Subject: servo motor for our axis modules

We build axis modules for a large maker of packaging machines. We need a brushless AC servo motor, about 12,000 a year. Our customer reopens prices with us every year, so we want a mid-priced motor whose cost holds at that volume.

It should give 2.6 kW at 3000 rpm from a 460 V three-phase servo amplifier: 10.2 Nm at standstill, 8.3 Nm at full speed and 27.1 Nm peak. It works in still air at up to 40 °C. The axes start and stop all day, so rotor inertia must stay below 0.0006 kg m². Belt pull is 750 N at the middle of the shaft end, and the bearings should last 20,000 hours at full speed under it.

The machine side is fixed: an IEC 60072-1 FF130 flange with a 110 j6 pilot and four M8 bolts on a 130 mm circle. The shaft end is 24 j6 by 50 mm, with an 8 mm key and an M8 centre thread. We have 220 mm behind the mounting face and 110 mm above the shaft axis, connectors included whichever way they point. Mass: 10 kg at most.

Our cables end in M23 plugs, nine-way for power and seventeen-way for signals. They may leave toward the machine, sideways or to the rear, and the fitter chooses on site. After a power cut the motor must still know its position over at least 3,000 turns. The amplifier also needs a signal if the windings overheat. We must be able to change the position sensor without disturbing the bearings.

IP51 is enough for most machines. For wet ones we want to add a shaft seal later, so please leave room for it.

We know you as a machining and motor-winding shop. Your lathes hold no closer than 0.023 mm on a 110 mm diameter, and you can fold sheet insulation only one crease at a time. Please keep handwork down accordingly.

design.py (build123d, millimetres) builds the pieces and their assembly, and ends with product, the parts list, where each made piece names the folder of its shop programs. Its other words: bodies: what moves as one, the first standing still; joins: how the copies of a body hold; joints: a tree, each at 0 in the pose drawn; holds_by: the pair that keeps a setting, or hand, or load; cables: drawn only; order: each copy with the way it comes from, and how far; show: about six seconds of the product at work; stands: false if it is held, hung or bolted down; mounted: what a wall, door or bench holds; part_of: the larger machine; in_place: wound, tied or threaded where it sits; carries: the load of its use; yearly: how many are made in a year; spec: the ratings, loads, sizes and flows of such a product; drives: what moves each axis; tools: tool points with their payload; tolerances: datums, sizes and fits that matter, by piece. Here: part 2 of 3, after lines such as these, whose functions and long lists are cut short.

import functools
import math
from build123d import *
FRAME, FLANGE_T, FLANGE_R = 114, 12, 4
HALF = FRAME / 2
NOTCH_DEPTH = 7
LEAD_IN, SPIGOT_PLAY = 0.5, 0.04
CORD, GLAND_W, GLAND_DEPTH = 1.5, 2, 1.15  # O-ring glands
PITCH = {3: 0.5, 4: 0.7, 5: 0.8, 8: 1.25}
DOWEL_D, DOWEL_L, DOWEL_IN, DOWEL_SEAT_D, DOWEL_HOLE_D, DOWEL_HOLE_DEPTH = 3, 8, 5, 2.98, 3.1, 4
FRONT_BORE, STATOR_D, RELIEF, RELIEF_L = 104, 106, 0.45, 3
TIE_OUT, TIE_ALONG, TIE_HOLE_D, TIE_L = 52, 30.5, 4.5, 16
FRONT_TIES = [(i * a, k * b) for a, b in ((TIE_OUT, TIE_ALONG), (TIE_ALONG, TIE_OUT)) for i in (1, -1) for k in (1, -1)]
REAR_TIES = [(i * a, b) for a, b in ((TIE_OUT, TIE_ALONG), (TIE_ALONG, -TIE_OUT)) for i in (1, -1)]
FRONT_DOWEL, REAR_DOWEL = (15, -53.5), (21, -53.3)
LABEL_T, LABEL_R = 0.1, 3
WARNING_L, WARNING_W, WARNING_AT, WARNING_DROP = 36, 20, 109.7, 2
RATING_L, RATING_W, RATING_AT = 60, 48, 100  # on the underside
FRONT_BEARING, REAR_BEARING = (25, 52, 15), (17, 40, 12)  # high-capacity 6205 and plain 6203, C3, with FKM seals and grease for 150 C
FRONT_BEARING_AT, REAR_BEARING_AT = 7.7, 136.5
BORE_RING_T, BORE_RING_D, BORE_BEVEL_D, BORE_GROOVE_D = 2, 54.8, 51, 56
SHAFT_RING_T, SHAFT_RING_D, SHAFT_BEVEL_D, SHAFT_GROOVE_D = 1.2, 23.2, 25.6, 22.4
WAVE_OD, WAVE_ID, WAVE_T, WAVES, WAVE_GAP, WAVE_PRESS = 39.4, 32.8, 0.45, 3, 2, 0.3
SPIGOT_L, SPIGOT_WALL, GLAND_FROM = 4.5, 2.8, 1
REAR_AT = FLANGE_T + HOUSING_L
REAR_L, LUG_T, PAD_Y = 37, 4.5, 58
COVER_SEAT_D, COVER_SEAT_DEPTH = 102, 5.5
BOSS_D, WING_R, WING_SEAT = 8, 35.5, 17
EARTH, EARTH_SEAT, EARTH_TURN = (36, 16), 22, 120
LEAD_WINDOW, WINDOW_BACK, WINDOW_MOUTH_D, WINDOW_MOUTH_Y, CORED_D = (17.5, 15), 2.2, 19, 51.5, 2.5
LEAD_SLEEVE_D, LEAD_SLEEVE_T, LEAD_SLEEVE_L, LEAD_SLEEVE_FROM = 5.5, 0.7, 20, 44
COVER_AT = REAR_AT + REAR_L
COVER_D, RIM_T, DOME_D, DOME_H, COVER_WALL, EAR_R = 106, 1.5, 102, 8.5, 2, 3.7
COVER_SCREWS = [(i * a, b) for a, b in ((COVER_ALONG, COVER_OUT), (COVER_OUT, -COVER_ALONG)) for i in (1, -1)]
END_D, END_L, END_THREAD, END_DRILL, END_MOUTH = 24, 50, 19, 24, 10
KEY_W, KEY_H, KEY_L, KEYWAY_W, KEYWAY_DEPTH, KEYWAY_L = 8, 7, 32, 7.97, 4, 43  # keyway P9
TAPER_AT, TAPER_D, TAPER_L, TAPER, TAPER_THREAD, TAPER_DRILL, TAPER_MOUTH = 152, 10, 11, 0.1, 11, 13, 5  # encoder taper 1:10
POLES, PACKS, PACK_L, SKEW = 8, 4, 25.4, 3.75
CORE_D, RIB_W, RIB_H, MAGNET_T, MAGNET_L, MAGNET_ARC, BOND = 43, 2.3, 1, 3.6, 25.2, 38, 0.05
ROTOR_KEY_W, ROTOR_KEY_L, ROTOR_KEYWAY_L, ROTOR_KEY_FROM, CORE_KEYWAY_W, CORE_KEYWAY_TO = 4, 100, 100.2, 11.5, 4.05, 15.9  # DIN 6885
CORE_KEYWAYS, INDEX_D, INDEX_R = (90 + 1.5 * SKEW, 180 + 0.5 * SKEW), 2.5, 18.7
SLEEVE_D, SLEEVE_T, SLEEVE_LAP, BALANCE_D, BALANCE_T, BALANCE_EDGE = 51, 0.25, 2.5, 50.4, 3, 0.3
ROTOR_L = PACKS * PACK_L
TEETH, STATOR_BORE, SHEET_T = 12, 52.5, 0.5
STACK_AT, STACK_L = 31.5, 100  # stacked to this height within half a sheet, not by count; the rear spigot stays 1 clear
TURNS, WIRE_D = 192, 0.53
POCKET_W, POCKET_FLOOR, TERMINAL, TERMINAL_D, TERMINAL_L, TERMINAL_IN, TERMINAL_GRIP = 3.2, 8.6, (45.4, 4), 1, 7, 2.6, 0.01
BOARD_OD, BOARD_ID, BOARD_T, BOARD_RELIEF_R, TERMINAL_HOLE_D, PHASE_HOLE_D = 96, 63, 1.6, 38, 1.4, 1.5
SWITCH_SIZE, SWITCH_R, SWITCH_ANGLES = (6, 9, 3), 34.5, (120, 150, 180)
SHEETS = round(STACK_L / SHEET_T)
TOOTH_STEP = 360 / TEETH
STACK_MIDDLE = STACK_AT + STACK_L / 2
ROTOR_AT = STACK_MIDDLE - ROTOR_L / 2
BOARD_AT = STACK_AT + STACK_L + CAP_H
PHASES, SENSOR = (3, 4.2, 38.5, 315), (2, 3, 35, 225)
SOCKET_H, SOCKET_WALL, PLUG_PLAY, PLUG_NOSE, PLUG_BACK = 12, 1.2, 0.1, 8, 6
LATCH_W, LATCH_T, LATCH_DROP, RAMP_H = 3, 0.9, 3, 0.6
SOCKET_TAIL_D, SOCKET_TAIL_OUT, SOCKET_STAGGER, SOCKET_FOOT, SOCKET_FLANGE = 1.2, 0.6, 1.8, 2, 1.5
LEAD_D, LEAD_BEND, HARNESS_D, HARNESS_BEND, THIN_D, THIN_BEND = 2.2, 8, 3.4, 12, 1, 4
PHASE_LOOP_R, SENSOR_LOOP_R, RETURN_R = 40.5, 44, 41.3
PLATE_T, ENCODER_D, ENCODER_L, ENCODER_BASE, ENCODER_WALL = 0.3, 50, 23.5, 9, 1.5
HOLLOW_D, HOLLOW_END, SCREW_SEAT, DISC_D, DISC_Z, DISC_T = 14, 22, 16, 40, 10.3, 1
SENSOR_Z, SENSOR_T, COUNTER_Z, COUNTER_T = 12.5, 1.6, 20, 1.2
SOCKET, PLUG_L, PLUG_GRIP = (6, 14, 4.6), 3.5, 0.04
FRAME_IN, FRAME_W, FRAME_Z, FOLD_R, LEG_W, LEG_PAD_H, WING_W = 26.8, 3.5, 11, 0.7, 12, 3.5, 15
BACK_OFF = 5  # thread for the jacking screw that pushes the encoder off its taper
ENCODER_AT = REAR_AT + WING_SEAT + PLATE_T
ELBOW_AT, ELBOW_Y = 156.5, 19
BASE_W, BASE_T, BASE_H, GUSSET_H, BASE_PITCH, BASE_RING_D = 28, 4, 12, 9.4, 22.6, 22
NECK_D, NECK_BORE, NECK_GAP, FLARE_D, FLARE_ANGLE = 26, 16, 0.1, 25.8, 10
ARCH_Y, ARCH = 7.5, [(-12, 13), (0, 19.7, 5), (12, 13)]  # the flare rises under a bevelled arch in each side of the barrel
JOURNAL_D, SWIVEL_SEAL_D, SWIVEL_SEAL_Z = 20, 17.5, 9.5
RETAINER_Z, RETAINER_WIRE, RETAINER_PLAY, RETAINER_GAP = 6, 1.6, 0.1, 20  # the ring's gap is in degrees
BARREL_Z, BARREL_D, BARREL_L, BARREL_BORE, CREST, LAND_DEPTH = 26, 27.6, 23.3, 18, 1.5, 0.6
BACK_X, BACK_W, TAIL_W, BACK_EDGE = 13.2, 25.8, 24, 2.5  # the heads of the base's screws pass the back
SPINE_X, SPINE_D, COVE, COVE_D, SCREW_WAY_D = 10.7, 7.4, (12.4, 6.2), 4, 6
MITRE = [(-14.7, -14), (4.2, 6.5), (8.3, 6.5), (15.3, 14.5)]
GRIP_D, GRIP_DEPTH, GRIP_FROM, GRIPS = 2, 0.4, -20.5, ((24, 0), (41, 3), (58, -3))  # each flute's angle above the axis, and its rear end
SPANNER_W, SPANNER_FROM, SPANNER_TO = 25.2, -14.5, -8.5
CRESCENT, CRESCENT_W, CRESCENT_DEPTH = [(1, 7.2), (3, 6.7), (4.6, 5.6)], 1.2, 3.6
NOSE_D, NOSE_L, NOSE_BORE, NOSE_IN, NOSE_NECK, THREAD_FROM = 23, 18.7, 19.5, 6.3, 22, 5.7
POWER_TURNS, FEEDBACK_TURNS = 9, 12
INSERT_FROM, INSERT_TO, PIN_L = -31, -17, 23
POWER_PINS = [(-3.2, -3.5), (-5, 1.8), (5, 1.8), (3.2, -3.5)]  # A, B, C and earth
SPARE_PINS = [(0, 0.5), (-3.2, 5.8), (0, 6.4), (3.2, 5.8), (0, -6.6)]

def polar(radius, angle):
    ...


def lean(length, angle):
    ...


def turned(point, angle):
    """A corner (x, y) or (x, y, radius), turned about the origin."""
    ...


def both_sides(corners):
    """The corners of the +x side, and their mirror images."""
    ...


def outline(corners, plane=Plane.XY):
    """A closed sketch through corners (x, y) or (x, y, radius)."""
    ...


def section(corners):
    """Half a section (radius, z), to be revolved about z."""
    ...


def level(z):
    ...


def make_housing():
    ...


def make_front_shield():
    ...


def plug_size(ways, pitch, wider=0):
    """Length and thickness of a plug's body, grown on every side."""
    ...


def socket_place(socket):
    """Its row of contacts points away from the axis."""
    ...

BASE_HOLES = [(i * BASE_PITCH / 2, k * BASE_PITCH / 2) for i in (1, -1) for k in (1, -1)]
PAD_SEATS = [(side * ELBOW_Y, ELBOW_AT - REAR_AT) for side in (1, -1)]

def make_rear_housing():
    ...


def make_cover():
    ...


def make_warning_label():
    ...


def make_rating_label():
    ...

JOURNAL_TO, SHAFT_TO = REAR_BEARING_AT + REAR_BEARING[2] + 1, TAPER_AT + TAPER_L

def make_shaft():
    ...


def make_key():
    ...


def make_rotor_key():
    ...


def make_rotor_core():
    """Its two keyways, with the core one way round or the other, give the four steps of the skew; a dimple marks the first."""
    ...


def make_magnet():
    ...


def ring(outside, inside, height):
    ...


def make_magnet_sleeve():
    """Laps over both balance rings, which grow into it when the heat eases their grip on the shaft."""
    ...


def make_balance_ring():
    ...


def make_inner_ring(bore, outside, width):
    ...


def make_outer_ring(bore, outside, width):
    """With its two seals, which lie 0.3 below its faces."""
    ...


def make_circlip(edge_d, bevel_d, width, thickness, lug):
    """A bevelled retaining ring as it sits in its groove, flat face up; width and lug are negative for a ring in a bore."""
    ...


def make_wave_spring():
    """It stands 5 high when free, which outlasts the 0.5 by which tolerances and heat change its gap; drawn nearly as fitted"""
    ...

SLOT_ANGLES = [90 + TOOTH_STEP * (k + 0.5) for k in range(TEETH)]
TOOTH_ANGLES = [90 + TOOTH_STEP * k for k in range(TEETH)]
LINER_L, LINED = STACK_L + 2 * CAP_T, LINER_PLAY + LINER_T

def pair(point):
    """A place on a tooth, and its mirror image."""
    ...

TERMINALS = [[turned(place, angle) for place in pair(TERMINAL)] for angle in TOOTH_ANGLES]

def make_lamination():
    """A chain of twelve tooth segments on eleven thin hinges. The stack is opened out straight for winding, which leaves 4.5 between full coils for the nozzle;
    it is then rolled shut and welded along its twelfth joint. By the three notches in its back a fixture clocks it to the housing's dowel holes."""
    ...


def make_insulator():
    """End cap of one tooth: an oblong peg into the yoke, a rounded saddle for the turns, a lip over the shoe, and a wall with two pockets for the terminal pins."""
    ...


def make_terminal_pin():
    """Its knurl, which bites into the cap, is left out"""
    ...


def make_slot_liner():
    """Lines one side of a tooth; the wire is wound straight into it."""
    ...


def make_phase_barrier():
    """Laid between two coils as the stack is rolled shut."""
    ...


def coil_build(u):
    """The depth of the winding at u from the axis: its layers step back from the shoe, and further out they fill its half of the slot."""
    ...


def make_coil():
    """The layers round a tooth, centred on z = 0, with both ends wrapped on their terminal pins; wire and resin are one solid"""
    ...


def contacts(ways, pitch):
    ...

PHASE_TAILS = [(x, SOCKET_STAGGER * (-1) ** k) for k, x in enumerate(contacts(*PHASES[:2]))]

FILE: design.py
PHASE_PADS = [turned((PHASES[2] + x, y), PHASES[3]) for x, y in PHASE_TAILS]


def board_outline():
    """A ring, cut back over the thermostats and notched for their socket."""
    first, last = SWITCH_ANGLES[0] - 0.4 * TOOTH_STEP, SWITCH_ANGLES[-1] + 0.4 * TOOTH_STEP
    length, thickness = plug_size(*SENSOR[:2], 2 * PLUG_PLAY + SOCKET_WALL)
    with BuildSketch() as board:
        Circle(BOARD_RELIEF_R)
        Polygon((0, 0), polar(FRAME, first), polar(FRAME, last), align=None, mode=Mode.INTERSECT)
        Circle(BOARD_ID / 2)
        with Locations(socket_place(SENSOR)), Locations((-1, 0)):
            Rectangle(length + 2, thickness)
        fillet([v for v in board.vertices() if abs(v.Y) > 1], 0.8)
    with BuildSketch() as outside:
        Circle(BOARD_OD / 2)
        add(board.sketch, mode=Mode.SUBTRACT)
    return outside.sketch


def make_connection_board():
    """Four copper rings, U, V, W and star point, that put the four coils of each phase in parallel."""
    with BuildPart() as board:
        extrude(board_outline(), BOARD_T)
        for places, d in (([place for two in TERMINALS for place in two], TERMINAL_HOLE_D), (PHASE_PADS, PHASE_HOLE_D)):
            with Locations(*places):
                Hole(d / 2)
    return board.part


def make_thermal_switch():
    with BuildPart() as switch:
        Box(*SWITCH_SIZE, align=(Align.CENTER, Align.CENTER, Align.MIN))
        fillet(switch.edges().filter_by(Axis.Z), 1)
    return switch.part


def plug_outline(ways, pitch, wider, z):
    """One corner is cut off, so that the plug enters one way only."""
    x, y = (size / 2 for size in plug_size(ways, pitch, wider))
    return outline([(x, y), (-x, y), (-x, -y), (x - 1.5, -y), (x, 1.5 - y)], level(z))


def socket_shell(ways, pitch, foot):
    """With a ramp for the plug's latch; its contacts are left out"""
    length, thickness = plug_size(ways, pitch, PLUG_PLAY + SOCKET_WALL)
    catch = SOCKET_H - LATCH_DROP
    with BuildPart() as shell:
        with BuildSketch(level(-foot)):
            RectangleRounded(length, thickness, 0.8)
        extrude(amount=foot + SOCKET_H)
        extrude(plug_outline(ways, pitch, PLUG_PLAY, SOCKET_H), -PLUG_NOSE, mode=Mode.SUBTRACT)
        chamfer(shell.edges().group_by(Axis.Z)[-1], 0.4)
        extrude(outline([(thickness / 2, catch), (thickness / 2 + RAMP_H, catch), (thickness / 2 + RAMP_H, catch + 0.5), (thickness / 2, catch + 2)], Plane.YZ), LATCH_W / 2, both=True)
    return shell.part


def make_phase_socket():
    """Its solder tails are staggered, which keeps 3 between the pads."""
    with BuildPart() as socket:
        add(socket_shell(*PHASES[:2], 0))
        with Locations(*PHASE_TAILS):
            Cylinder(SOCKET_TAIL_D / 2, BOARD_T + SOCKET_TAIL_OUT, align=(Align.CENTER, Align.CENTER, Align.MAX))
    return socket.part


def make_sensor_socket():
    """Takes the thermostats' leads in its foot, so that their circuit stays off the board's copper."""
    length, thickness = plug_size(*SENSOR[:2], PLUG_PLAY + SOCKET_WALL)
    with BuildPart() as socket:
        add(socket_shell(*SENSOR[:2], BOARD_T + SOCKET_FOOT))
        Box(length - 2, thickness + 2 * SOCKET_FLANGE, 1, align=(Align.CENTER, Align.CENTER, Align.MIN))
    return socket.part


def make_plug(ways, pitch):
    """Drawn where it sits in its socket, with the latch hooked under the ramp."""
    side, wall = (plug_size(ways, pitch, wider)[1] / 2 for wider in (0, PLUG_PLAY + SOCKET_WALL))
    arm, hook, root = wall + RAMP_H + PLUG_PLAY, SOCKET_H - LATCH_DROP - 0.05, SOCKET_H + PLUG_BACK - 1.2
    latch = [(side, root), (arm, root), (arm, hook), (wall + PLUG_PLAY, hook), (wall + PLUG_PLAY, hook - 0.4), (arm, hook - 1.4), (arm + LATCH_T, hook - 1.4), (arm + LATCH_T, root + 1.2), (side, root + 1.2)]
    with BuildPart() as plug:
        extrude(plug_outline(ways, pitch, 0, SOCKET_H - PLUG_NOSE), PLUG_NOSE + PLUG_BACK)
        chamfer(plug.edges().group_by(Axis.Z)[0], 0.4)
        extrude(outline(latch, Plane.YZ), LATCH_W / 2, both=True)
    return plug.part


def make_lead_sleeve():
    """Shrunk on a connector's leads where they pass the window in the pad."""
    return ring(LEAD_SLEEVE_D + 2 * LEAD_SLEEVE_T, LEAD_SLEEVE_D, LEAD_SLEEVE_L)


LUG_RING_D, LUG_HOLE_D, LUG_SHEET, LUG_BARREL_D, LUG_FROM, LUG_TO = 8, 4.3, 0.8, 3.9, 7, 12  # DIN 46234 4-2.5
WASHER_T = 0.5  # DIN 6798 A 4.3


def make_lock_washer():
    """Pressed flat and without its teeth"""
    return ring(LUG_RING_D, LUG_HOLE_D, WASHER_T)


def make_earth_lug():
    with BuildPart() as lug:
        with BuildSketch():
            Circle(LUG_RING_D / 2)
            Rectangle(LUG_FROM + 1, 3, align=(Align.MIN, Align.CENTER))
            Circle(LUG_HOLE_D / 2, mode=Mode.SUBTRACT)
        extrude(amount=LUG_SHEET)
        with BuildSketch(Plane.YZ.offset(LUG_FROM)):
            with Locations((0, LUG_BARREL_D / 2 + 0.1)):
                Circle(LUG_BARREL_D / 2)
                Circle(LUG_BARREL_D / 2 - LUG_SHEET, mode=Mode.SUBTRACT)
        extrude(amount=LUG_TO - LUG_FROM)
    return lug.part


# ---------------------------------------------------------------- encoder, a bought unit; its socket faces -x

ENCODER_ROOM_R = ENCODER_D / 2 - ENCODER_WALL
SOCKET_Z = SENSOR_Z + SENSOR_T + SOCKET[2] / 2
CONE_END = SHAFT_TO + 1 - ENCODER_AT
LEG_Y = FRAME_IN - FOLD_R - PLATE_T / 2
LEG_RIVETS = [(x, LEG_PAD_H / 2) for x in (-LEG_W / 4, LEG_W / 4)]


def make_encoder_body():
    """With two pads, to which the inner legs of the spring plate are riveted."""
    r, bore = ENCODER_D / 2, HOLLOW_D / 2 + 0.05
    with BuildPart() as body:
        revolve(section([(bore, 0), (r - 1, 0), (r, 1), (r, SENSOR_Z), (ENCODER_ROOM_R - 1.5, SENSOR_Z), (ENCODER_ROOM_R - 1.5, ENCODER_BASE), (bore, ENCODER_BASE)]), Axis.Z)
        with PolarLocations(0, 2):
            with Locations((0, LEG_Y - PLATE_T / 2, 0)):
                Box(LEG_W, 4, LEG_PAD_H, align=(Align.CENTER, Align.MAX, Align.MIN))
            for d, start, length in ((1.5, -PLATE_T / 2, PLATE_T), (2.6, PLATE_T / 2, 0.5)):
                with Locations(*(Location((x, LEG_Y + start, z), (-90, 0, 0)) for x, z in LEG_RIVETS)):
                    Cylinder(d / 2, length, align=(Align.CENTER, Align.CENTER, Align.MIN))
    return body.part


def folded(points, plane):
    """The section of a strip of the spring plate, along its middle line."""
    with BuildSketch(plane) as strip:
        with BuildLine():
            FilletPolyline(*points, radius=FOLD_R)
        trace(line_width=PLATE_T)
    return strip.sketch


def make_spring_plate():
    """A cross flexure: a narrow frame round the body, with two legs down to the body and, square to them, two down to wings on the housing.
    It is stiff against turning, but gives about 5 N/mm along the axis and 80 N/mm across it. The zero is set in the slots of the wings."""
    outside = FRAME_IN + FRAME_W
    leg_x = outside + FOLD_R + PLATE_T / 2
    with BuildPart() as plate:
        with BuildSketch(level(FRAME_Z - PLATE_T / 2)):
            RegularPolygon(outside, 8, major_radius=False, rotation=22.5)
            RegularPolygon(FRAME_IN, 8, major_radius=False, rotation=22.5, mode=Mode.SUBTRACT)
        extrude(amount=PLATE_T)
        for i in (1, -1):
            extrude(folded([(i * FRAME_IN, FRAME_Z), (i * LEG_Y, FRAME_Z), (i * LEG_Y, 0)], Plane.YZ), LEG_W / 2, both=True)
            extrude(folded([(i * outside, FRAME_Z), (i * leg_x, FRAME_Z), (i * leg_x, -PLATE_T / 2), (i * (WING_R + 4), -PLATE_T / 2)], Plane.XZ), WING_W / 2, both=True)
        with BuildSketch(Plane.XZ):
            with Locations(*LEG_RIVETS):
                Circle(0.75)
        extrude(amount=FRAME_IN, both=True, mode=Mode.SUBTRACT)
        with BuildSketch():
            for angle in (0, 180):
                SlotArc(Edge.make_three_point_arc(*(polar(WING_R, angle + a) for a in (-6, 0, 6))), 3.2)
        extrude(amount=-PLATE_T, mode=Mode.SUBTRACT)
    return plate.part


def make_encoder_shaft():
    """The central screw passes free through the back-off thread."""
    r, start = HOLLOW_D / 2, TAPER_AT + 0.5 - ENCODER_AT
    taper = [((TAPER_D - TAPER * (z + ENCODER_AT - TAPER_AT)) / 2, z) for z in (CONE_END, start)]
    outside = [(r, start), (r, ENCODER_BASE + 0.3), (r + 4, ENCODER_BASE + 0.3), (r + 4, DISC_Z), (r, DISC_Z), (r, HOLLOW_END)]
    with BuildPart() as shaft:
        revolve(section([*outside, (3.9, HOLLOW_END), (3.9, SCREW_SEAT), (BACK_OFF / 2, SCREW_SEAT), (BACK_OFF / 2, CONE_END), *taper]), Axis.Z)
    return shaft.part


def make_code_disc():
    return ring(DISC_D, HOLLOW_D, DISC_T)


def make_sensor_board():
    """With its read head, its chips and the keyed eight-way socket."""
    with BuildPart() as board:
        add(ring(2 * ENCODER_ROOM_R - 0.2, HOLLOW_D + 3, SENSOR_T))
        with Locations((17, 0, 0)):
            Box(5, 7, 0.8, align=(Align.CENTER, Align.CENTER, Align.MAX))
        with Locations((0, 0, SENSOR_T)):
            with PolarLocations(15, 3, -75, 225):
                Box(6, 8, 1.2, align=(Align.CENTER, Align.CENTER, Align.MIN))
            with Locations((-ENCODER_ROOM_R + 1.5, 0)):
                Box(*SOCKET, align=(Align.MIN, Align.CENTER, Align.MIN))
        with Locations((-ENCODER_ROOM_R + 1.5, 0, SENSOR_T + SOCKET[2] / 2)):
            Box(SOCKET[0] - 1.5, SOCKET[1] - 2, SOCKET[2] - 1.6, align=(Align.MIN, Align.CENTER, Align.CENTER), mode=Mode.SUBTRACT)
            Box(SOCKET[0] - 1.5, 2, SOCKET[2], align=(Align.MIN, Align.CENTER, Align.MIN), mode=Mode.SUBTRACT)
    return board.part


def make_turn_counter():
    """The second board, on three posts, with the three wheels that count 4096 turns."""
    with BuildPart() as counter:
        add(ring(2 * ENCODER_ROOM_R - 2, HOLLOW_D + 3, COUNTER_T))
        with PolarLocations(20, 3, 0):
            Cylinder(1.5, COUNTER_Z - SENSOR_Z - SENSOR_T, align=(Align.CENTER, Align.CENTER, Align.MAX))
        for angle in (-65, 45, 95):
            with Locations(polar(14.5, angle)):
                Cylinder(6, 2.5, align=(Align.CENTER, Align.CENTER, Align.MAX))
    return counter.part


def make_encoder_cap():
    r = ENCODER_D / 2
    with BuildPart() as cap:
        revolve(section([(ENCODER_ROOM_R, SENSOR_Z), (r, SENSOR_Z), (r, ENCODER_L, 1.5), (4.5, ENCODER_L), (4.5, ENCODER_L - 1.2), (ENCODER_ROOM_R, ENCODER_L - 1.2)]), Axis.Z)
        with Locations((-r, 0, SOCKET_Z)):
            Box(8, SOCKET[1] + 1, SOCKET[2] + 1, mode=Mode.SUBTRACT)
    return cap.part


def make_encoder_plug():
    """Drawn where it sits, in the encoder's coordinates."""
    mouth = -ENCODER_ROOM_R + 1.5
    with BuildPart() as plug:
        with Locations((mouth + SOCKET[0] - 1.5, 0, SOCKET_Z)):
            Box(SOCKET[0] - 1.5, SOCKET[1] - 2 + PLUG_GRIP, SOCKET[2] - 1.6, align=(Align.MAX, Align.CENTER, Align.CENTER))
            Box(SOCKET[0] - 1.5, 1.8, SOCKET[2] / 2, align=(Align.MAX, Align.CENTER, Align.MIN))
        with Locations((mouth, 0, SOCKET_Z)):
            Box(ENCODER_WALL + 1.5 + PLUG_L, SOCKET[1] - 1, SOCKET[2], align=(Align.MAX, Align.CENTER, Align.CENTER))
    return plug.part


# ---------------------------------------------------------------- M23 elbows, bought units

UPRIGHT = (Align.CENTER, Align.CENTER, Align.MIN)
BARREL_AXIS = Axis((0, 0, BARREL_Z), (1, 0, 0))
HOOD_TOP = BARREL_Z + BARREL_D / 2 + CREST
HOOD_SCREW_L = 12


def along_barrel(corners):
    """Half a section (x, radius), to be revolved about the barrel's axis."""
    return outline([(c[0], BARREL_Z + c[1], *c[2:]) for c in corners], Plane.XZ)


def below_mitre():
    seam = [(x, BARREL_Z + z) for x, z in MITRE]
    with BuildPart() as part:
        extrude(outline([(seam[0][0], 0), *seam, (seam[-1][0], 0)], Plane.XZ), BARREL_D, both=True)
    return part.part


def elbow_room():
    r = BARREL_BORE / 2
    with BuildPart() as room:
        revolve(along_barrel([(-BARREL_L, 0), (r - 1, 0), (r - 1, r, r - 2), (-BARREL_L, r)]), BARREL_AXIS)
        Cylinder(NECK_BORE / 2 - 0.5, BARREL_Z, align=UPRIGHT)
    return room.part


def make_elbow_base():
    gusset = both_sides([(8.3, BASE_T), (7.3, BASE_T + 2.6, 4), (4, GUSSET_H, 2)])
    with BuildPart() as base:
        with BuildSketch():
            RectangleRounded(BASE_W, BASE_W, 2)
        extrude(amount=BASE_T)
        for angle in range(0, 360, 90):
            extrude(outline(gusset, Plane.YZ.rotated((0, 0, angle)).offset(BASE_W / 2)), (JOURNAL_D - BASE_W) / 2)
        # the neck flares into the gussets, and is scalloped round each screw
        revolve(section([(0, BASE_T), (BASE_W / 2 - 0.1, BASE_T), (BASE_W / 2 - 0.1, GUSSET_H - 0.1), (NECK_D / 2, GUSSET_H + 1, 1), (NECK_D / 2, BASE_H, 0.6), (0, BASE_H)]), Axis.Z)
        with Locations(*((*xy, BASE_T) for xy in BASE_HOLES)):
            Cone(2.95, 3.3, BASE_H - BASE_T, align=UPRIGHT, mode=Mode.SUBTRACT)
        gland = [(BASE_RING_D / 2, 0), (BASE_RING_D / 2, GLAND_DEPTH), (BASE_RING_D / 2 + GLAND_W, GLAND_DEPTH), (BASE_RING_D / 2 + GLAND_W, 0)]
        revolve(section(gland), Axis.Z, mode=Mode.SUBTRACT)
        with Locations((0, 0, BASE_H)):
            CounterBoreHole(NECK_BORE / 2, JOURNAL_D / 2 + 0.03, BASE_H - BASE_T)
        # the retaining ring opens into this groove as the journal is pushed home
        with Locations((0, 0, RETAINER_Z)):
            Cylinder(JOURNAL_D / 2 + RETAINER_WIRE, RETAINER_WIRE + RETAINER_PLAY, mode=Mode.SUBTRACT)
        with Locations(*BASE_HOLES):
            Hole(1.6)
    return base.part


def barrel_section(x):
    """Half width, half height and centre of the barrel, which grows narrower and taller toward the rear."""
    run = (x + BARREL_L) / (SPINE_X + BARREL_L)
    rise = (CREST + LAND_DEPTH) * run
    return (BARREL_D + (TAIL_W - BARREL_D) * run) / 2, (BARREL_D + rise) / 2, BARREL_Z + rise / 2


def on_barrel(x, angle, out):
    half_w, half_h, centre = barrel_section(x)
    return Vector(x, polar(half_w + out, angle)[0], centre + polar(half_h + out, angle)[1])


def flute(start, stop, d):
    """What a ball of d takes away between two points."""
    with BuildPart() as part:
        with Locations(Plane((start + stop) / 2, z_dir=stop - start)):
            Cylinder(d / 2, (stop - start).length + d)
        fillet(part.edges().filter_by(GeomType.CIRCLE), 0.45 * d)
    return part.part


@functools.cache
def elbow_shell():
    """Swivel and hood as one skin, so that they meet flush at the mitre: a barrel with a rounded back, on a neck that flares toward its foot."""
    foot, past = BASE_H + NECK_GAP, BACK_X + 2
    with BuildPart() as shell:
        for x in (-BARREL_L, past):
            half_w, half_h, centre = barrel_section(x)
            with BuildSketch(Plane.YZ.offset(x)):
                with Locations((0, centre)):
                    Ellipse(half_h, half_w, rotation=-90)
        loft(ruled=True)
        with BuildSketch():
            Ellipse(BACK_X, BACK_W / 2, rotation=180)
            Rectangle(BARREL_L + 1, BARREL_D + 2, align=(Align.MAX, Align.CENTER))
        extrude(amount=2 * BARREL_Z, mode=Mode.INTERSECT)
        fillet([e for e in shell.edges() if e.bounding_box().min.X > 0], BACK_EDGE)
        for side in (1, -1):
            arch = outline([*ARCH, (ARCH[-1][0], 0), (ARCH[0][0], 0)], Plane.XZ.offset(-side * ARCH_Y))
            extrude(arch, BARREL_D / 2, dir=Vector(0, side, 1).normalized(), mode=Mode.SUBTRACT)
        # a cove runs down each side of the spine, which takes the hood's screw
        for place in pair(COVE):
            add(flute(Vector(*place, BASE_T), Vector(*place, BARREL_Z + MITRE[1][1] - 1), COVE_D), mode=Mode.SUBTRACT)
        with Locations((0, 0, foot)):
            Cone(FLARE_D / 2, FLARE_D / 2 - lean(BARREL_Z - foot, FLARE_ANGLE), BARREL_Z - foot, align=UPRIGHT)
        spine = [(0, foot + LEAD_IN), (SPINE_D / 2, foot + LEAD_IN, 0.6), (SPINE_D / 2, HOOD_TOP + 0.1, 0.25), (0, HOOD_TOP + 0.1)]
        revolve(outline([(SPINE_X - c[0], *c[1:]) for c in spine], Plane.XZ), Axis((SPINE_X, 0, 0), (0, 0, 1)))
        # the flat land along the top
        land = [(x, HOOD_TOP + CREST * (x - SPINE_X) / (SPINE_X + BARREL_L) + 0.1) for x in (-BARREL_L - 1, past)]
        extrude(outline([*land, *((x, 3 * BARREL_Z) for x, _ in reversed(land))], Plane.XZ), BARREL_D, both=True, mode=Mode.SUBTRACT)
        add(elbow_room(), mode=Mode.SUBTRACT)
    return shell.part


def make_elbow_swivel():
    with BuildPart() as swivel:
        add(elbow_shell())
        add(below_mitre(), mode=Mode.INTERSECT)
        # ways for the two front screws of the base, which the hood then covers
        with Locations(*BASE_HOLES[2:]):
            Cylinder(SCREW_WAY_D / 2, HOOD_TOP, align=UPRIGHT, mode=Mode.SUBTRACT)
        # journal, with a groove for the retaining ring and a gland for the seal
        r, bore, floor = JOURNAL_D / 2, NECK_BORE / 2 - 0.5, JOURNAL_D / 2 - GLAND_DEPTH
        gland = [(r, SWIVEL_SEAL_Z - GLAND_W / 2), (floor, SWIVEL_SEAL_Z - GLAND_W / 2), (floor, SWIVEL_SEAL_Z + GLAND_W / 2), (r, SWIVEL_SEAL_Z + GLAND_W / 2)]
        revolve(section([(bore, BASE_T), (r - LEAD_IN, BASE_T), (r, BASE_T + LEAD_IN), *gland, (r, BASE_H + NECK_GAP), (bore, BASE_H + NECK_GAP)]), Axis.Z)
        with Locations((0, 0, RETAINER_Z)):
            Torus(r, (RETAINER_WIRE + RETAINER_PLAY) / 2, mode=Mode.SUBTRACT)
        with Locations((SPINE_X, 0, HOOD_TOP)):
            Hole(1.5, HOOD_SCREW_L + 1.5)
    return swivel.part


def make_swivel_retainer():
    """A round-wire snap ring, DIN 7993 A 20, that lies half in the journal and half in the base"""
    with BuildPart() as retainer:
        with BuildSketch(Plane.XZ):
            with Locations((JOURNAL_D / 2, 0)):
                Circle(RETAINER_WIRE / 2)
        revolve(axis=Axis.Z, revolution_arc=360 - RETAINER_GAP)
    return retainer.part


def make_elbow_hood():
    with BuildPart() as hood:
        add(elbow_shell())
        add(below_mitre(), mode=Mode.SUBTRACT)
        for angle, end in GRIPS:
            for way in (angle, 180 - angle):
                add(flute(*(on_barrel(x, way, GRIP_D / 2 - GRIP_DEPTH) for x in (GRIP_FROM, end)), GRIP_D), mode=Mode.SUBTRACT)
        for side in (1, -1):
            with Locations((SPANNER_FROM, side * (SPANNER_W / 2 + 1), BARREL_Z)):
                Box(SPANNER_TO - SPANNER_FROM, 2, BARREL_D / 2, align=(Align.MIN, Align.CENTER, Align.CENTER), mode=Mode.SUBTRACT)
        # a crescent on each shoulder, and the arrow to which a quick-lock plug is lined up
        with BuildSketch(level(HOOD_TOP)):
            for side in (1, -1):
                SlotArc(Edge.make_three_point_arc(*((x, side * y) for x, y in CRESCENT)), CRESCENT_W)
        extrude(amount=-CRESCENT_DEPTH, mode=Mode.SUBTRACT)
        extrude(outline([(2 - BARREL_L, 0), (5.5 - BARREL_L, 1.3), (5.5 - BARREL_L, -1.3)], level(BARREL_Z + BARREL_D / 2 - 0.2)), CREST, mode=Mode.SUBTRACT)
        revolve(along_barrel([(-BARREL_L, 0), (NOSE_IN - BARREL_L, 0), (NOSE_IN - BARREL_L, NOSE_D / 2), (-BARREL_L, NOSE_D / 2)]), BARREL_AXIS, mode=Mode.SUBTRACT)
        with Locations((SPINE_X, 0, HOOD_TOP)):
            CounterSinkHole(1.6, 3.4, counter_sink_angle=90)
    return hood.part


def make_nose(turns):
    """The plated M23 x 1 nose, with an O-ring neck and the flats for a quick-lock plug; its thread is drawn as rings"""
    r, tip, root = NOSE_D / 2, -BARREL_L - NOSE_L, -BARREL_L - THREAD_FROM
    crests = [point for k in range(turns) for point in ((root - k - 0.2, r), (root - k - 0.5, r - 0.3), (root - k - 0.8, r))]
    neck = [(root + 1.8, r), (root + 1.8, NOSE_NECK / 2), (root, NOSE_NECK / 2), (root, r)]
    shell = r if turns == FEEDBACK_TURNS else r - 0.35
    with BuildPart() as nose:
        wall = [(INSERT_TO, NOSE_BORE / 2), (INSERT_TO, r), *neck, *crests, (root - turns - 0.3, shell), (tip + 0.4, shell), (tip, shell - 0.4), (tip, NOSE_BORE / 2)]
        revolve(along_barrel(wall), BARREL_AXIS)
        for angle in (0, 60, 120, 180, 240, 300):
            with Locations(Location((tip, 0, BARREL_Z), (angle + 50, 0, 0))), Locations((0, 0, r - 0.45)):
                Box(root - tip, 3 if angle % 120 == 0 else 2, 1, align=(Align.MIN, Align.CENTER, Align.MIN), mode=Mode.SUBTRACT)
                with Locations((root - tip + 2.4, 0, 0)):
                    Box(THREAD_FROM - 3, 2, 1, align=(Align.MIN, Align.CENTER, Align.MIN), mode=Mode.SUBTRACT)
    return nose.part


FEEDBACK_PINS = [*(polar(6.8, 90 + 360 * (k + 0.5) / 11) for k in range(11)), *(polar(3.4, 90 + 72 * k) for k in range(5)), (0, 0)]


def make_insert(pins):
    """pins: (y, z, d) about the barrel's axis."""
    r, rim = NOSE_BORE / 2, -BARREL_L - NOSE_L + 0.5
    with BuildPart() as insert:
        revolve(along_barrel([(INSERT_TO, 0), (INSERT_TO, r), (rim, r), (rim, r - 0.8), (INSERT_FROM, r - 0.8), (INSERT_FROM, 0)]), BARREL_AXIS)
        with Locations((rim, 0, BARREL_Z + r - 0.5)):
            Box(INSERT_FROM - rim, 1.5, 1.3, align=(Align.MIN, Align.CENTER, Align.MAX))
        with BuildSketch(Plane.YZ.offset(INSERT_FROM)):
            for y, z, d in pins:
                with Locations((y, BARREL_Z + z)):
                    Circle(d / 2)
        extrude(amount=INSERT_TO - INSERT_FROM, mode=Mode.SUBTRACT)
    return insert.part


def make_pin(d):
    with BuildPart() as pin:
        Cylinder(d / 2, PIN_L, align=(Align.CENTER, Align.CENTER, Align.MAX))
        chamfer(pin.edges().sort_by(Axis.Z)[0], d / 4)
    return pin.part


# ---------------------------------------------------------------- standard parts


def make_screw(d, length, head_d, head_h, key, head="cap"):
    r, tip = d / 2, 0.12 * d
    heads = {"cap": [(r, 0), (head_d / 2, 0), (head_d / 2, head_h, 0.1 * d), (0, head_h)],
             "button": [(r, 0), (head_d / 2, 0), (head_d / 2, 0.25), (head_d / 2 - 0.6, 0.7 * head_h, 1.5), (0.4 * d, head_h), (0, head_h)],
             "sunk": [(r, r - head_d / 2), (head_d / 2, 0), (0, 0)]}
    with BuildPart() as screw:
        revolve(section([(0, -length), (r - tip, -length), (r, tip - length), *heads[head]]), Axis.Z)
        with BuildSketch(level(head_h)):
            RegularPolygon(key / 2, 6, major_radius=False)
        extrude(amount=-0.55 * d if head == "cap" else -0.35 * d, mode=Mode.SUBTRACT)
    return screw.part


def make_o_ring(bore):
    with BuildPart() as seal:
        Torus((bore + CORD) / 2, CORD / 2)
    return seal.part


def make_dowel(d, length):
    with BuildPart() as dowel:
        Cylinder(d / 2, length, align=UPRIGHT)
        chamfer(dowel.edges().filter_by(GeomType.CIRCLE), d / 10)
    return dowel.part


# ---------------------------------------------------------------- places

AXIS_Z = HALF + LABEL_T
MOTOR = Plane((0, 0, AXIS_Z), x_dir=(0, 1, 0), z_dir=(1, 0, 0)).location
FLIP, ABOUT_TOOTH = Rot(0, 180, 0), Rot(180, 0, 0)
GLAND_MIDDLE = GLAND_FROM + GLAND_W / 2
POWER, FEEDBACK = (Pos(ELBOW_AT, side * ELBOW_Y, AXIS_Z + PAD_Y) for side in (1, -1))
RING_BORES = [FRONT_BORE - 2 * CORD, STATOR_D - 2 * CORD, COVER_SEAT_D - 2 * CORD]


def at(z, xy=(0, 0), turn=0):
    """A place in the motor, z behind the mounting face."""
    return MOTOR * Pos(*xy, z) * Rot(0, 0, turn)


def pin_place(elbow, y, z):
    return elbow * Location((INSERT_TO + 1, y, BARREL_Z + z), (0, 90, 0))


def core_place(k):
    """The front two cores lie one way round and the rear two the other, each with a keyway on the key."""
    if k < PACKS / 2:
        return at(ROTOR_AT + k * PACK_L, turn=90 - CORE_KEYWAYS[k])
    return at(ROTOR_AT + (k + 1) * PACK_L, turn=CORE_KEYWAYS[PACKS - 1 - k] - 90) * FLIP


SWITCH_PLACES = [at(STACK_MIDDLE + LINER_L / 2 + coil_build(SWITCH_R), polar(SWITCH_R, angle), angle) * Rot(0, -TOOTH_STEP / 2, 0) for angle in SWITCH_ANGLES]
PHASE_PLACE, SENSOR_PLACE = (at(BOARD_AT + BOARD_T) * socket_place(socket) for socket in (PHASES, SENSOR))
LUG_PLACE = at(REAR_AT + EARTH_SEAT, EARTH, EARTH_TURN)

if __name__ == "__main__":
    lamination, insulator, liner, barrier, coil = make_lamination(), make_insulator(), make_slot_liner(), make_phase_barrier(), make_coil()
    core, magnet, balance_ring = make_rotor_core(), make_magnet(), make_balance_ring()
    terminal_pin, thermal_switch, lead_sleeve = make_terminal_pin(), make_thermal_switch(), make_lead_sleeve()
    dowel, warning_label = make_dowel(DOWEL_D, DOWEL_L), make_warning_label()
    base, swivel, hood, base_ring = make_elbow_base(), make_elbow_swivel(), make_elbow_hood(), make_o_ring(BASE_RING_D + 0.5)
    swivel_seal, retainer = make_o_ring(SWIVEL_SEAL_D), make_swivel_retainer()
    power_pin, signal_pin = make_pin(2), make_pin(1)
    tie_screw, earth_screw = make_screw(4, TIE_L, 7, 4, 3), make_screw(4, 8, 7, 4, 3)
    base_screw, short_screw = (make_screw(3, length, 5.7, 1.65, 2, "button") for length in (8, 6))
    hood_screw = make_screw(3, HOOD_SCREW_L, 6.72, 0, 2, "sunk")
    packs = [(ROTOR_AT + k * PACK_L, (k - (PACKS - 1) / 2) * SKEW) for k in range(PACKS)]
    assembly = Compound(children=[
        at(FLANGE_T) * make_housing(),  # Housing-1
        at(0) * make_front_shield(),  # Front shield-1
        at(REAR_AT) * make_rear_housing(),  # Rear housing-1
        at(COVER_AT) * make_cover(),  # Cover-1
        *[Location((WARNING_AT, side * HALF, AXIS_Z - WARNING_DROP), (-side * 90, 0, 0)) * warning_label for side in (-1, 1)],  # Warning label
        Pos(RATING_AT, 0, 0) * make_rating_label(),  # Rating label-1
        *[at(NOTCH_DEPTH, xy) * FLIP * tie_screw for xy in FRONT_TIES],  # Housing screw
        *[at(REAR_AT + LUG_T, xy) * tie_screw for xy in REAR_TIES],  # Housing screw
        *[at(COVER_AT + RIM_T, xy) * short_screw for xy in COVER_SCREWS],  # Cover screw

        at(FLANGE_T + DOWEL_IN - DOWEL_L, FRONT_DOWEL) * dowel,  # Dowel-1
        at(REAR_AT - DOWEL_IN, REAR_DOWEL) * dowel,  # Dowel-2
        at(FLANGE_T + GLAND_MIDDLE) * make_o_ring(RING_BORES[0]),  # Front O-ring-1
        at(REAR_AT - GLAND_MIDDLE) * make_o_ring(RING_BORES[1]),  # Rear O-ring-1
        at(COVER_AT - GLAND_MIDDLE) * make_o_ring(RING_BORES[2]),  # Cover O-ring-1
        *[at(STACK_AT + k * SHEET_T) * lamination for k in range(SHEETS)],  # Lamination
        *[at(STACK_AT, turn=angle) * ABOUT_TOOTH * insulator for angle in TOOTH_ANGLES],  # Insulator
        *[at(STACK_AT + STACK_L, turn=angle) * insulator for angle in TOOTH_ANGLES],  # Insulator
        *[at(STACK_AT + STACK_L + POCKET_FLOOR - TERMINAL_IN, xy) * terminal_pin for two in TERMINALS for xy in two],  # Terminal pin
        *[at(STACK_MIDDLE, turn=angle) * liner for angle in TOOTH_ANGLES],  # Slot liner
        *[at(STACK_MIDDLE, turn=angle) * ABOUT_TOOTH * liner for angle in TOOTH_ANGLES],  # Slot liner
        *[at(STACK_MIDDLE, turn=angle) * coil for angle in TOOTH_ANGLES],  # Coil
        *[at(STACK_MIDDLE, turn=angle) * barrier for angle in SLOT_ANGLES],  # Phase barrier
        *[place * thermal_switch for place in SWITCH_PLACES],  # Thermal switch
        at(BOARD_AT) * make_connection_board(),  # Connection board-1
        PHASE_PLACE * make_phase_socket(),  # Phase socket-1
        SENSOR_PLACE * make_sensor_socket(),  # Sensor socket-1
        PHASE_PLACE * make_plug(*PHASES[:2]),  # Phase plug-1
        SENSOR_PLACE * make_plug(*SENSOR[:2]),  # Sensor plug-1
        LUG_PLACE * make_earth_lug(),  # Earth lug-1
        at(REAR_AT + EARTH_SEAT + LUG_SHEET, EARTH) * make_lock_washer(),  # Lock washer-1
        at(REAR_AT + EARTH_SEAT + LUG_SHEET + WASHER_T, EARTH) * earth_screw,  # Earth screw-1
        *[at(REAR_AT + z + WINDOW_BACK, (x, LEAD_SLEEVE_FROM)) * Rot(-90, 0, 0) * lead_sleeve for x, z in PAD_SEATS],  # Lead sleeve
        at(0) * make_shaft(),  # Shaft-1
        at(-END_L, (0, END_D / 2 - KEYWAY_DEPTH)) * make_key(),  # Key-1
        at(STACK_MIDDLE, (0, ROTOR_KEY_FROM)) * make_rotor_key(),  # Rotor key-1
        *[core_place(k) * core for k in range(PACKS)],  # Rotor core
        *[at(z, turn=skew + k * 360 / POLES) * magnet for z, skew in packs for k in range(POLES)],  # Magnet
        at(ROTOR_AT - SLEEVE_LAP) * make_magnet_sleeve(),  # Magnet sleeve-1
        at(ROTOR_AT) * FLIP * balance_ring,  # Balance ring-1
        at(ROTOR_AT + ROTOR_L) * balance_ring,  # Balance ring-2
        at(FRONT_BEARING_AT) * make_inner_ring(*FRONT_BEARING),  # Front bearing inner ring-1
        at(FRONT_BEARING_AT) * make_outer_ring(*FRONT_BEARING),  # Front bearing outer ring-1
        at(REAR_BEARING_AT) * make_inner_ring(*REAR_BEARING),  # Rear bearing inner ring-1
        at(REAR_BEARING_AT) * make_outer_ring(*REAR_BEARING),  # Rear bearing outer ring-1
        at(FRONT_BEARING_AT - BORE_RING_T) * make_circlip(BORE_RING_D, BORE_BEVEL_D, -4.7, BORE_RING_T, -6.7),  # Bore circlip-1
        at(FRONT_BEARING_AT - SHAFT_RING_T) * make_circlip(SHAFT_RING_D, SHAFT_BEVEL_D, 3, SHAFT_RING_T, 4.4),  # Shaft circlip-1
        at(REAR_BEARING_AT + REAR_BEARING[2] - WAVE_PRESS / 2) * make_wave_spring(),  # Wave spring-1
        at(ENCODER_AT) * make_encoder_body(),  # Encoder body-1
        at(ENCODER_AT) * make_spring_plate(),  # Encoder spring plate-1
        at(ENCODER_AT) * make_encoder_shaft(),  # Encoder shaft-1
        at(ENCODER_AT + DISC_Z) * make_code_disc(),  # Encoder disc-1
        at(ENCODER_AT + SENSOR_Z) * make_sensor_board(),  # Encoder sensor board-1
        at(ENCODER_AT + COUNTER_Z) * make_turn_counter(),  # Encoder turn counter-1
        at(ENCODER_AT) * make_encoder_cap(),  # Encoder cap-1
        at(ENCODER_AT) * make_encoder_plug(),  # Encoder plug-1
        at(ENCODER_AT + SCREW_SEAT) * tie_screw,  # Encoder screw-1
        *[at(ENCODER_AT, (side * WING_R, 0)) * short_screw for side in (1, -1)],  # Plate screw
        POWER * base,  # Power base-1
        POWER * swivel,  # Power swivel-1
        POWER * Pos(0, 0, SWIVEL_SEAL_Z) * swivel_seal,  # Power swivel seal-1
        POWER * Pos(0, 0, RETAINER_Z) * retainer,  # Power retaining ring-1
        POWER * hood,  # Power hood-1
        POWER * make_nose(POWER_TURNS),  # Power nose-1
        POWER * make_insert([*((*p, 2) for p in POWER_PINS), *((*p, 1) for p in SPARE_PINS)]),  # Power insert-1
        *[pin_place(POWER, *p) * power_pin for p in POWER_PINS],  # Power pin
        *[pin_place(POWER, *p) * signal_pin for p in SPARE_PINS],  # Spare pin
        FEEDBACK * base,  # Feedback base-1
        FEEDBACK * swivel,  # Feedback swivel-1
        FEEDBACK * Pos(0, 0, SWIVEL_SEAL_Z) * swivel_seal,  # Feedback swivel seal-1
        FEEDBACK * Pos(0, 0, RETAINER_Z) * retainer,  # Feedback retaining ring-1
        FEEDBACK * hood,  # Feedback hood-1
        FEEDBACK * make_nose(FEEDBACK_TURNS),  # Feedback nose-1
        FEEDBACK * make_insert([(*p, 1) for p in FEEDBACK_PINS]),  # Feedback insert-1
        *[pin_place(FEEDBACK, *p) * signal_pin for p in FEEDBACK_PINS],  # Feedback pin
        *[elbow * Pos(SPINE_X, 0, HOOD_TOP) * hood_screw for elbow in (POWER, FEEDBACK)],  # Hood screw
        *[elbow * Pos(*xy, BASE_T) * base_screw for elbow in (POWER, FEEDBACK) for xy in BASE_HOLES],  # Base screw
        *[elbow * Pos(0, 0, GLAND_DEPTH / 2) * base_ring for elbow in (POWER, FEEDBACK)],  # Base O-ring
    ])

# ---------------------------------------------------------------- product

PAINT = "#232128 paint"
REARWARD, FORWARD, UP, DOWN = [1, 0, 0], [-1, 0, 0], [0, 0, 1], [0, 0, -1]
ENCODER = f"optical multi-turn absolute encoder 50 mm, 1024 sin/cos, 4096 turns, 9 V 0.08 A, taper hollow shaft with M{BACK_OFF} back-off thread, flexure coupling"
LOCATING_BEARING = "high-capacity deep-groove ball bearing 6205 2RS C3 with larger balls, 25 x 52 x 15, C 17.7 kN"
POWER_ELBOW = "M23 rotatable right-angle power receptacle, 9 pins, 630 V 30 A"
FEEDBACK_ELBOW = "M23 rotatable right-angle signal receptacle, 17 pins, 125 V 7 A"
SWIVEL_IN, SWIVEL_OUT = 22, 180  # the unit turns 180 each way, but inward it meets its neighbour


def copies(name, count, first=1):
    return [f"{name}-{k}" for k in range(first, first + count)]


def made(folder, material, finish, **more):
    return {"folder": folder, "material": material, "finish": finish, **more}


def bought(name, material, finish, grams, **more):
    return {"bought": name, "material": material, "finish": finish, "grams": grams, **more}


def elbow_pieces(side, unit, colour):
    thread = {"male": False, "d": 3, "pitch": PITCH[3], "from": [SPINE_X, 0, HOOD_TOP - 6], "to": [SPINE_X, 0, HOOD_TOP - HOOD_SCREW_L - 1.5]}
    return {f"{side} base": bought(unit, "zinc", PAINT, 22), f"{side} swivel": bought(unit, "zinc", PAINT, 30, threads=[thread]), f"{side} hood": bought(unit, "zinc", PAINT, 40),
            f"{side} swivel seal": bought(unit, "rubber FKM", "black rubber", 0.2), f"{side} retaining ring": bought(unit, "spring steel", "steel", 0.9),
            f"{side} nose": bought(unit, "zinc", "nickel", 16), f"{side} insert": bought(unit, "PA6-GF30 V0", colour, 6)}


def elbow_steps(side, pins):
    """The lower half is screwed down first. The hood then brings the insert, wired on the bench: its plugs and sleeved leads drop ahead of it through the bore and the window."""
    first = 1 if side == "Power" else 2
    return [{"put": [f"Base O-ring-{first}"], "from": UP, "travel": 5},
            {"put": [f"{side} {part}-1" for part in ("base", "swivel", "swivel seal", "retaining ring")], "from": UP, "travel": 45},
            {"put": copies("Base screw", 4, 4 * first - 3), "from": UP, "travel": 45},
            {"put": [f"Lead sleeve-{first}"], "from": UP, "travel": 60},
            {"put": [f"{side} hood-1", f"{side} nose-1", f"{side} insert-1", *pins], "from": UP, "travel": 35},
            {"put": [f"Hood screw-{first}"], "from": UP, "travel": 15}]


def in_motor(x, y, z, way):
    """A point of a cable, from the motor's coordinates."""
    return ["stator", [z, x, AXIS_Z + y], [way[2], way[0], way[1]]]


def round_axis(radius, angle, z, sense):
    """A point of a lead that is laid round the axis, toward greater angles if sense is 1."""
    return in_motor(*polar(radius, angle), z, (*polar(sense, angle + 90), 0))


def through_elbow(body, side, pin, lane, bend):
    """From the back of a pin, round the elbow and down through the sleeve, in which lane is its place: rearward and sideways of the middle."""
    x, y, z = ELBOW_AT + WINDOW_BACK + lane[0], side * ELBOW_Y, AXIS_Z + PAD_Y + BARREL_Z + pin[1]
    return [[body, [ELBOW_AT + INSERT_TO + 1, y + pin[0], z], REARWARD],
            [body, [x - bend, y + pin[0], z], REARWARD],
            [body, [x, y + (2 * pin[0] + lane[1]) / 3, z - bend], DOWN],
            *(in_motor(y + lane[1], LEAD_SLEEVE_FROM + up, x, (0, -1, 0)) for up in (LEAD_SLEEVE_L, 0))]


def into_plug(socket, contact, bend, sense):
    radius = socket[2] + contacts(*socket[:2])[contact]
    return [round_axis(radius, socket[3] - sense * math.degrees(bend / radius), PLUG_TOP + bend, sense), in_motor(*polar(radius, socket[3]), PLUG_TOP, (0, 0, -1))]


def phase_lead(k, lane, colour):
    """Laid round the encoder in a loop, which takes up the elbow's turn and lets the plug be drawn."""
    loop = [round_axis(PHASE_LOOP_R + k * (LEAD_D + 0.2), angle, PLUG_TOP + LEAD_BEND, -1) for angle in (12 + 8 * k, 0)]
    return {"d": LEAD_D, "finish": colour, "through": [*through_elbow("power elbow", 1, POWER_PINS[k], lane, LEAD_BEND), *loop, *into_plug(PHASES, k, LEAD_BEND, -1)]}


def earth_lead(lane):
    x, y = turned((LUG_TO, 0), EARTH_TURN)
    lug = in_motor(EARTH[0] + x, EARTH[1] + y, REAR_AT + EARTH_SEAT + LUG_BARREL_D / 2 + 0.1, (*polar(-1, EARTH_TURN), 0))
    return {"d": LEAD_D, "finish": "green plastic", "through": [*through_elbow("power elbow", 1, POWER_PINS[3], lane, LEAD_BEND), lug]}


def encoder_harness(lane):
    x, z = -ENCODER_D / 2 - PLUG_L, ENCODER_AT + SOCKET_Z
    loop = [in_motor(x - HARNESS_BEND, HARNESS_BEND, z, (0, -1, 0)), in_motor(x, 0, z, (1, 0, 0))]
    return {"d": HARNESS_D, "finish": "grey plastic", "through": [*through_elbow("feedback elbow", -1, (0, 0), lane, HARNESS_BEND), *loop]}


def sensor_lead(k, lane):
    loop = [round_axis(SENSOR_LOOP_R + k * (THIN_D + 0.2), angle, PLUG_TOP + THIN_BEND, 1) for angle in (155, 180)]
    return {"d": THIN_D, "finish": "blue plastic", "through": [*through_elbow("feedback elbow", -1, FEEDBACK_PINS[13 - k], lane, LEAD_BEND), *loop, *into_plug(SENSOR, k, THIN_BEND, 1)]}


def thermostat_leads():
    """From the socket's foot through the three thermostats in series, and back under the board."""
    def end(k, side, sense):
        return ["stator", list((SWITCH_PLACES[k] * Pos(0, side * SWITCH_SIZE[1] / 2, SWITCH_SIZE[2] / 2)).position), [0, *polar(sense, SWITCH_ANGLES[k] + 90)]]

    wall = plug_size(*SENSOR[:2], PLUG_PLAY + SOCKET_WALL)[1] / 2
    feet = [in_motor(*turned((SENSOR[2] + x, -wall), SENSOR[3]), BOARD_AT - SOCKET_FOOT / 2, (*polar(1, SENSOR[3] + 90), 0)) for x in contacts(*SENSOR[:2])]
    back = [round_axis(RETURN_R, angle, BOARD_AT - 0.6, 1) for angle in (SWITCH_ANGLES[0] - 7, *SWITCH_ANGLES[1:], SENSOR[3] - 25)]
    bight = in_motor(*polar((SWITCH_R + RETURN_R) / 2, SWITCH_ANGLES[0] - 12.3), BOARD_AT - 1, (*polar(1, SWITCH_ANGLES[0] - 7), 0))
    runs = [[end(0, 1, 1), end(1, -1, 1)], [end(1, 1, 1), end(2, -1, 1)], [end(2, 1, 1), feet[0]], [end(0, -1, -1), bight, *back, feet[1]]]
    return [{"d": THIN_D, "finish": "blue plastic", "through": run} for run in runs]


LAMINATIONS, COILS, BARRIERS = copies("Lamination", SHEETS), copies("Coil", TEETH), copies("Phase barrier", TEETH)
FRONT_CAPS, REAR_CAPS, LINERS = copies("Insulator", TEETH), copies("Insulator", TEETH, TEETH + 1), copies("Slot liner", 2 * TEETH)
PINS, SWITCHES = copies("Terminal pin", 2 * TEETH), copies("Thermal switch", len(SWITCH_ANGLES))
CORES, MAGNETS = copies("Rotor core", PACKS), copies("Magnet", PACKS * POLES)
POWER_CONTACTS, FEEDBACK_CONTACTS = [*copies("Power pin", len(POWER_PINS)), *copies("Spare pin", len(SPARE_PINS))], copies("Feedback pin", len(FEEDBACK_PINS))
ENCODER_PARTS = [f"Encoder {part}-1" for part in ("body", "spring plate", "shaft", "disc", "sensor board", "turn counter", "cap")]
PLUG_TOP = BOARD_AT + BOARD_T + SOCKET_H + PLUG_BACK
LANES = [turned((LEAD_D / 2, LEAD_D / 2), angle) for angle in (180, 270, 0, 90)]

product = {
    "name": "Brushless AC servo motor, frame 130, 2.6 kW",
    "yearly": 12000,
    "pieces": {
        "Housing": made("housing", "aluminium 6063-T6", PAINT),
        "Front shield": made("front_shield", "aluminium A380", PAINT),
        "Rear housing": made("rear_housing", "aluminium A380", PAINT),
        "Cover": made("cover", "aluminium A380", PAINT),
        "Warning label": made("warning_label", "PET", "white plastic"),
        "Rating label": made("rating_label", "PET", "white plastic"),
        "Lamination": made("lamination", "electrical steel M400-50A", "steel"),
        "Insulator": made("insulator", "PPS-GF40", "#7a5a38 plastic"),
        "Slot liner": made("slot_liner", "PPSU", "#e6cf9a plastic", flexible=True),
        "Phase barrier": made("phase_barrier", "PPSU", "#e6cf9a plastic", flexible=True),
        "Connection board": made("connection_board", "FR4", "green"),
        "Shaft": made("shaft", "steel C45", "steel"),
        "Rotor core": made("rotor_core", "sintered steel", "steel"),
        "Magnet sleeve": made("magnet_sleeve", "stainless steel 304", "stainless steel"),
        "Balance ring": made("balance_ring", "aluminium 6061-T6", "aluminium"),
        "Coil": bought(f"enamelled copper wire {WIRE_D} mm, class H, {TURNS} turns wound on the tooth, 3.7 ohm", "copper", "copper", 93),
        "Terminal pin": bought(f"tinned terminal pin {TERMINAL_D} x {TERMINAL_L} with a knurled foot", "phosphor bronze", "tin", 0.05),
        "Magnet": bought(f"NdFeB arc magnet N42UH, R25.15 x R21.55 x {MAGNET_L}, {MAGNET_ARC} degrees", "NdFeB", "nickel", 10.6),
        "Thermal switch": bought("bimetal winding thermostat, normally closed, opens at 140 C, 250 V 2.5 A, in a cap that insulates 4 kV", "PPS-GF40", "white plastic", 1),
        "Phase socket": bought("keyed board socket, 3 ways, 4.2 mm pitch, 600 V 20 A, 150 C", "PPS-GF40", "black plastic", 2),
        "Phase plug": bought("keyed crimp plug with latch, 3 ways, 4.2 mm pitch, 600 V 20 A, 150 C", "PPS-GF40", "black plastic", 2),
        "Sensor socket": bought("keyed crimp socket with flange, 2 ways, 3 mm pitch, 250 V 5 A, 150 C", "PPS-GF40", "black plastic", 1),
        "Sensor plug": bought("keyed crimp plug with latch, 2 ways, 3 mm pitch, 250 V 5 A, 150 C", "PPS-GF40", "black plastic", 0.7),
        "Key": bought("parallel key DIN 6885 B 8 x 7 x 32", "steel C45", "steel", 14),
        "Rotor key": bought(f"parallel key DIN 6885 A {ROTOR_KEY_W} x {ROTOR_KEY_W} x {ROTOR_KEY_L}", "steel C45", "steel", 12),
        "Front bearing inner ring": bought(LOCATING_BEARING, "bearing steel 100Cr6", "steel", 35),
        "Front bearing outer ring": bought(LOCATING_BEARING, "bearing steel 100Cr6", "steel", 100),
        "Rear bearing inner ring": {"bought": "BEARING 6203"},
        "Rear bearing outer ring": {"bought": "BEARING 6203"},
        "Bore circlip": bought("bevelled internal circlip 52 x 2, 15 degrees", "spring steel", "blackened steel", 10, flexible=True),
        "Shaft circlip": bought("bevelled external circlip 25 x 1.2, 15 degrees", "spring steel", "blackened steel", 2, flexible=True),
        "Wave spring": bought("wave spring for a 40 mm bearing, free height 5, 100 N at 2", "spring steel", "blackened steel", 1, flexible=True),
        "Front O-ring": {"bought": f"ORING {RING_BORES[0]:g}x{CORD}", "material": "rubber FKM"},
        "Rear O-ring": {"bought": f"ORING {RING_BORES[1]:g}x{CORD}", "material": "rubber FKM"},
        "Cover O-ring": {"bought": f"ORING {RING_BORES[2]:g}x{CORD}", "material": "rubber FKM"},
        "Base O-ring": {"bought": f"ORING {BASE_RING_D + 0.5:g}x{CORD}", "material": "rubber FKM"},
        "Lead sleeve": bought(f"heat-shrink sleeve 9.5 to 4.8 mm, 200 C, cut {LEAD_SLEEVE_L} long", "rubber FKM", "black rubber", 0.5),
        "Earth lug": bought("ring terminal DIN 46234 4-2.5", "copper", "tin", 0.7),
        "Lock washer": bought("serrated lock washer DIN 6798 A 4.3", "spring steel", "zinc steel", 0.15),
        "Dowel": {"bought": f"ISO2338 {DOWEL_D}x{DOWEL_L}"},
        # every screw but the earth screw goes in with thread-locking compound
        "Housing screw": {"bought": f"ISO4762 M4x{TIE_L}", "finish": "blackened steel"},
        "Encoder screw": {"bought": f"ISO4762 M4x{TIE_L}"},
        "Earth screw": {"bought": "ISO4762 M4x8"},
        "Cover screw": {"bought": "ISO7380 M3x6", "finish": "blackened steel"},
        "Base screw": {"bought": "ISO7380 M3x8", "finish": "blackened steel"},
        "Plate screw": {"bought": "ISO7380 M3x6"},
        "Hood screw": {"bought": f"ISO10642 M3x{HOOD_SCREW_L}", "finish": "blackened steel"},
        "Encoder body": bought(ENCODER, "aluminium 6061-T6", "aluminium", 65),
        "Encoder spring plate": bought(ENCODER, "stainless spring steel 301", "stainless steel", 4),
        "Encoder shaft": bought(ENCODER, "stainless steel 303", "stainless steel", 21),
        "Encoder disc": bought(ENCODER, "glass", "clear", 3),
        "Encoder sensor board": bought(ENCODER, "FR4", "green plastic", 7),
        "Encoder turn counter": bought(ENCODER, "FR4", "green plastic", 6),
        "Encoder cap": bought(ENCODER, "PBT-GF30", "black plastic", 7),
        "Encoder plug": bought("keyed crimp plug, 8 ways, 1.5 mm pitch, 1 A", "PBT-GF30", "white plastic", 0.6),
        **elbow_pieces("Power", POWER_ELBOW, "#b5502a plastic"),
        "Power pin": bought(POWER_ELBOW, "brass C360", "gold", 0.6),
        "Spare pin": bought(POWER_ELBOW, "brass C360", "gold", 0.15),
        **elbow_pieces("Feedback", FEEDBACK_ELBOW, "black plastic"),
        "Feedback pin": bought(FEEDBACK_ELBOW, "brass C360", "gold", 0.15),
    },
    "bodies": {
        "stator": ["Housing-1"],
        "rotor": ["Shaft-1", "Key-1", "Rotor key-1", *CORES, *MAGNETS, "Magnet sleeve-1", *copies("Balance ring", 2), "Front bearing inner ring-1", "Rear bearing inner ring-1", "Shaft circlip-1", "Encoder shaft-1", "Encoder disc-1", "Encoder screw-1"],
        "power elbow": ["Power swivel-1", "Power swivel seal-1", "Power retaining ring-1", "Power hood-1", "Power nose-1", "Power insert-1", *POWER_CONTACTS, "Hood screw-1"],
        "feedback elbow": ["Feedback swivel-1", "Feedback swivel seal-1", "Feedback retaining ring-1", "Feedback hood-1", "Feedback nose-1", "Feedback insert-1", *FEEDBACK_CONTACTS, "Hood screw-2"],
    },
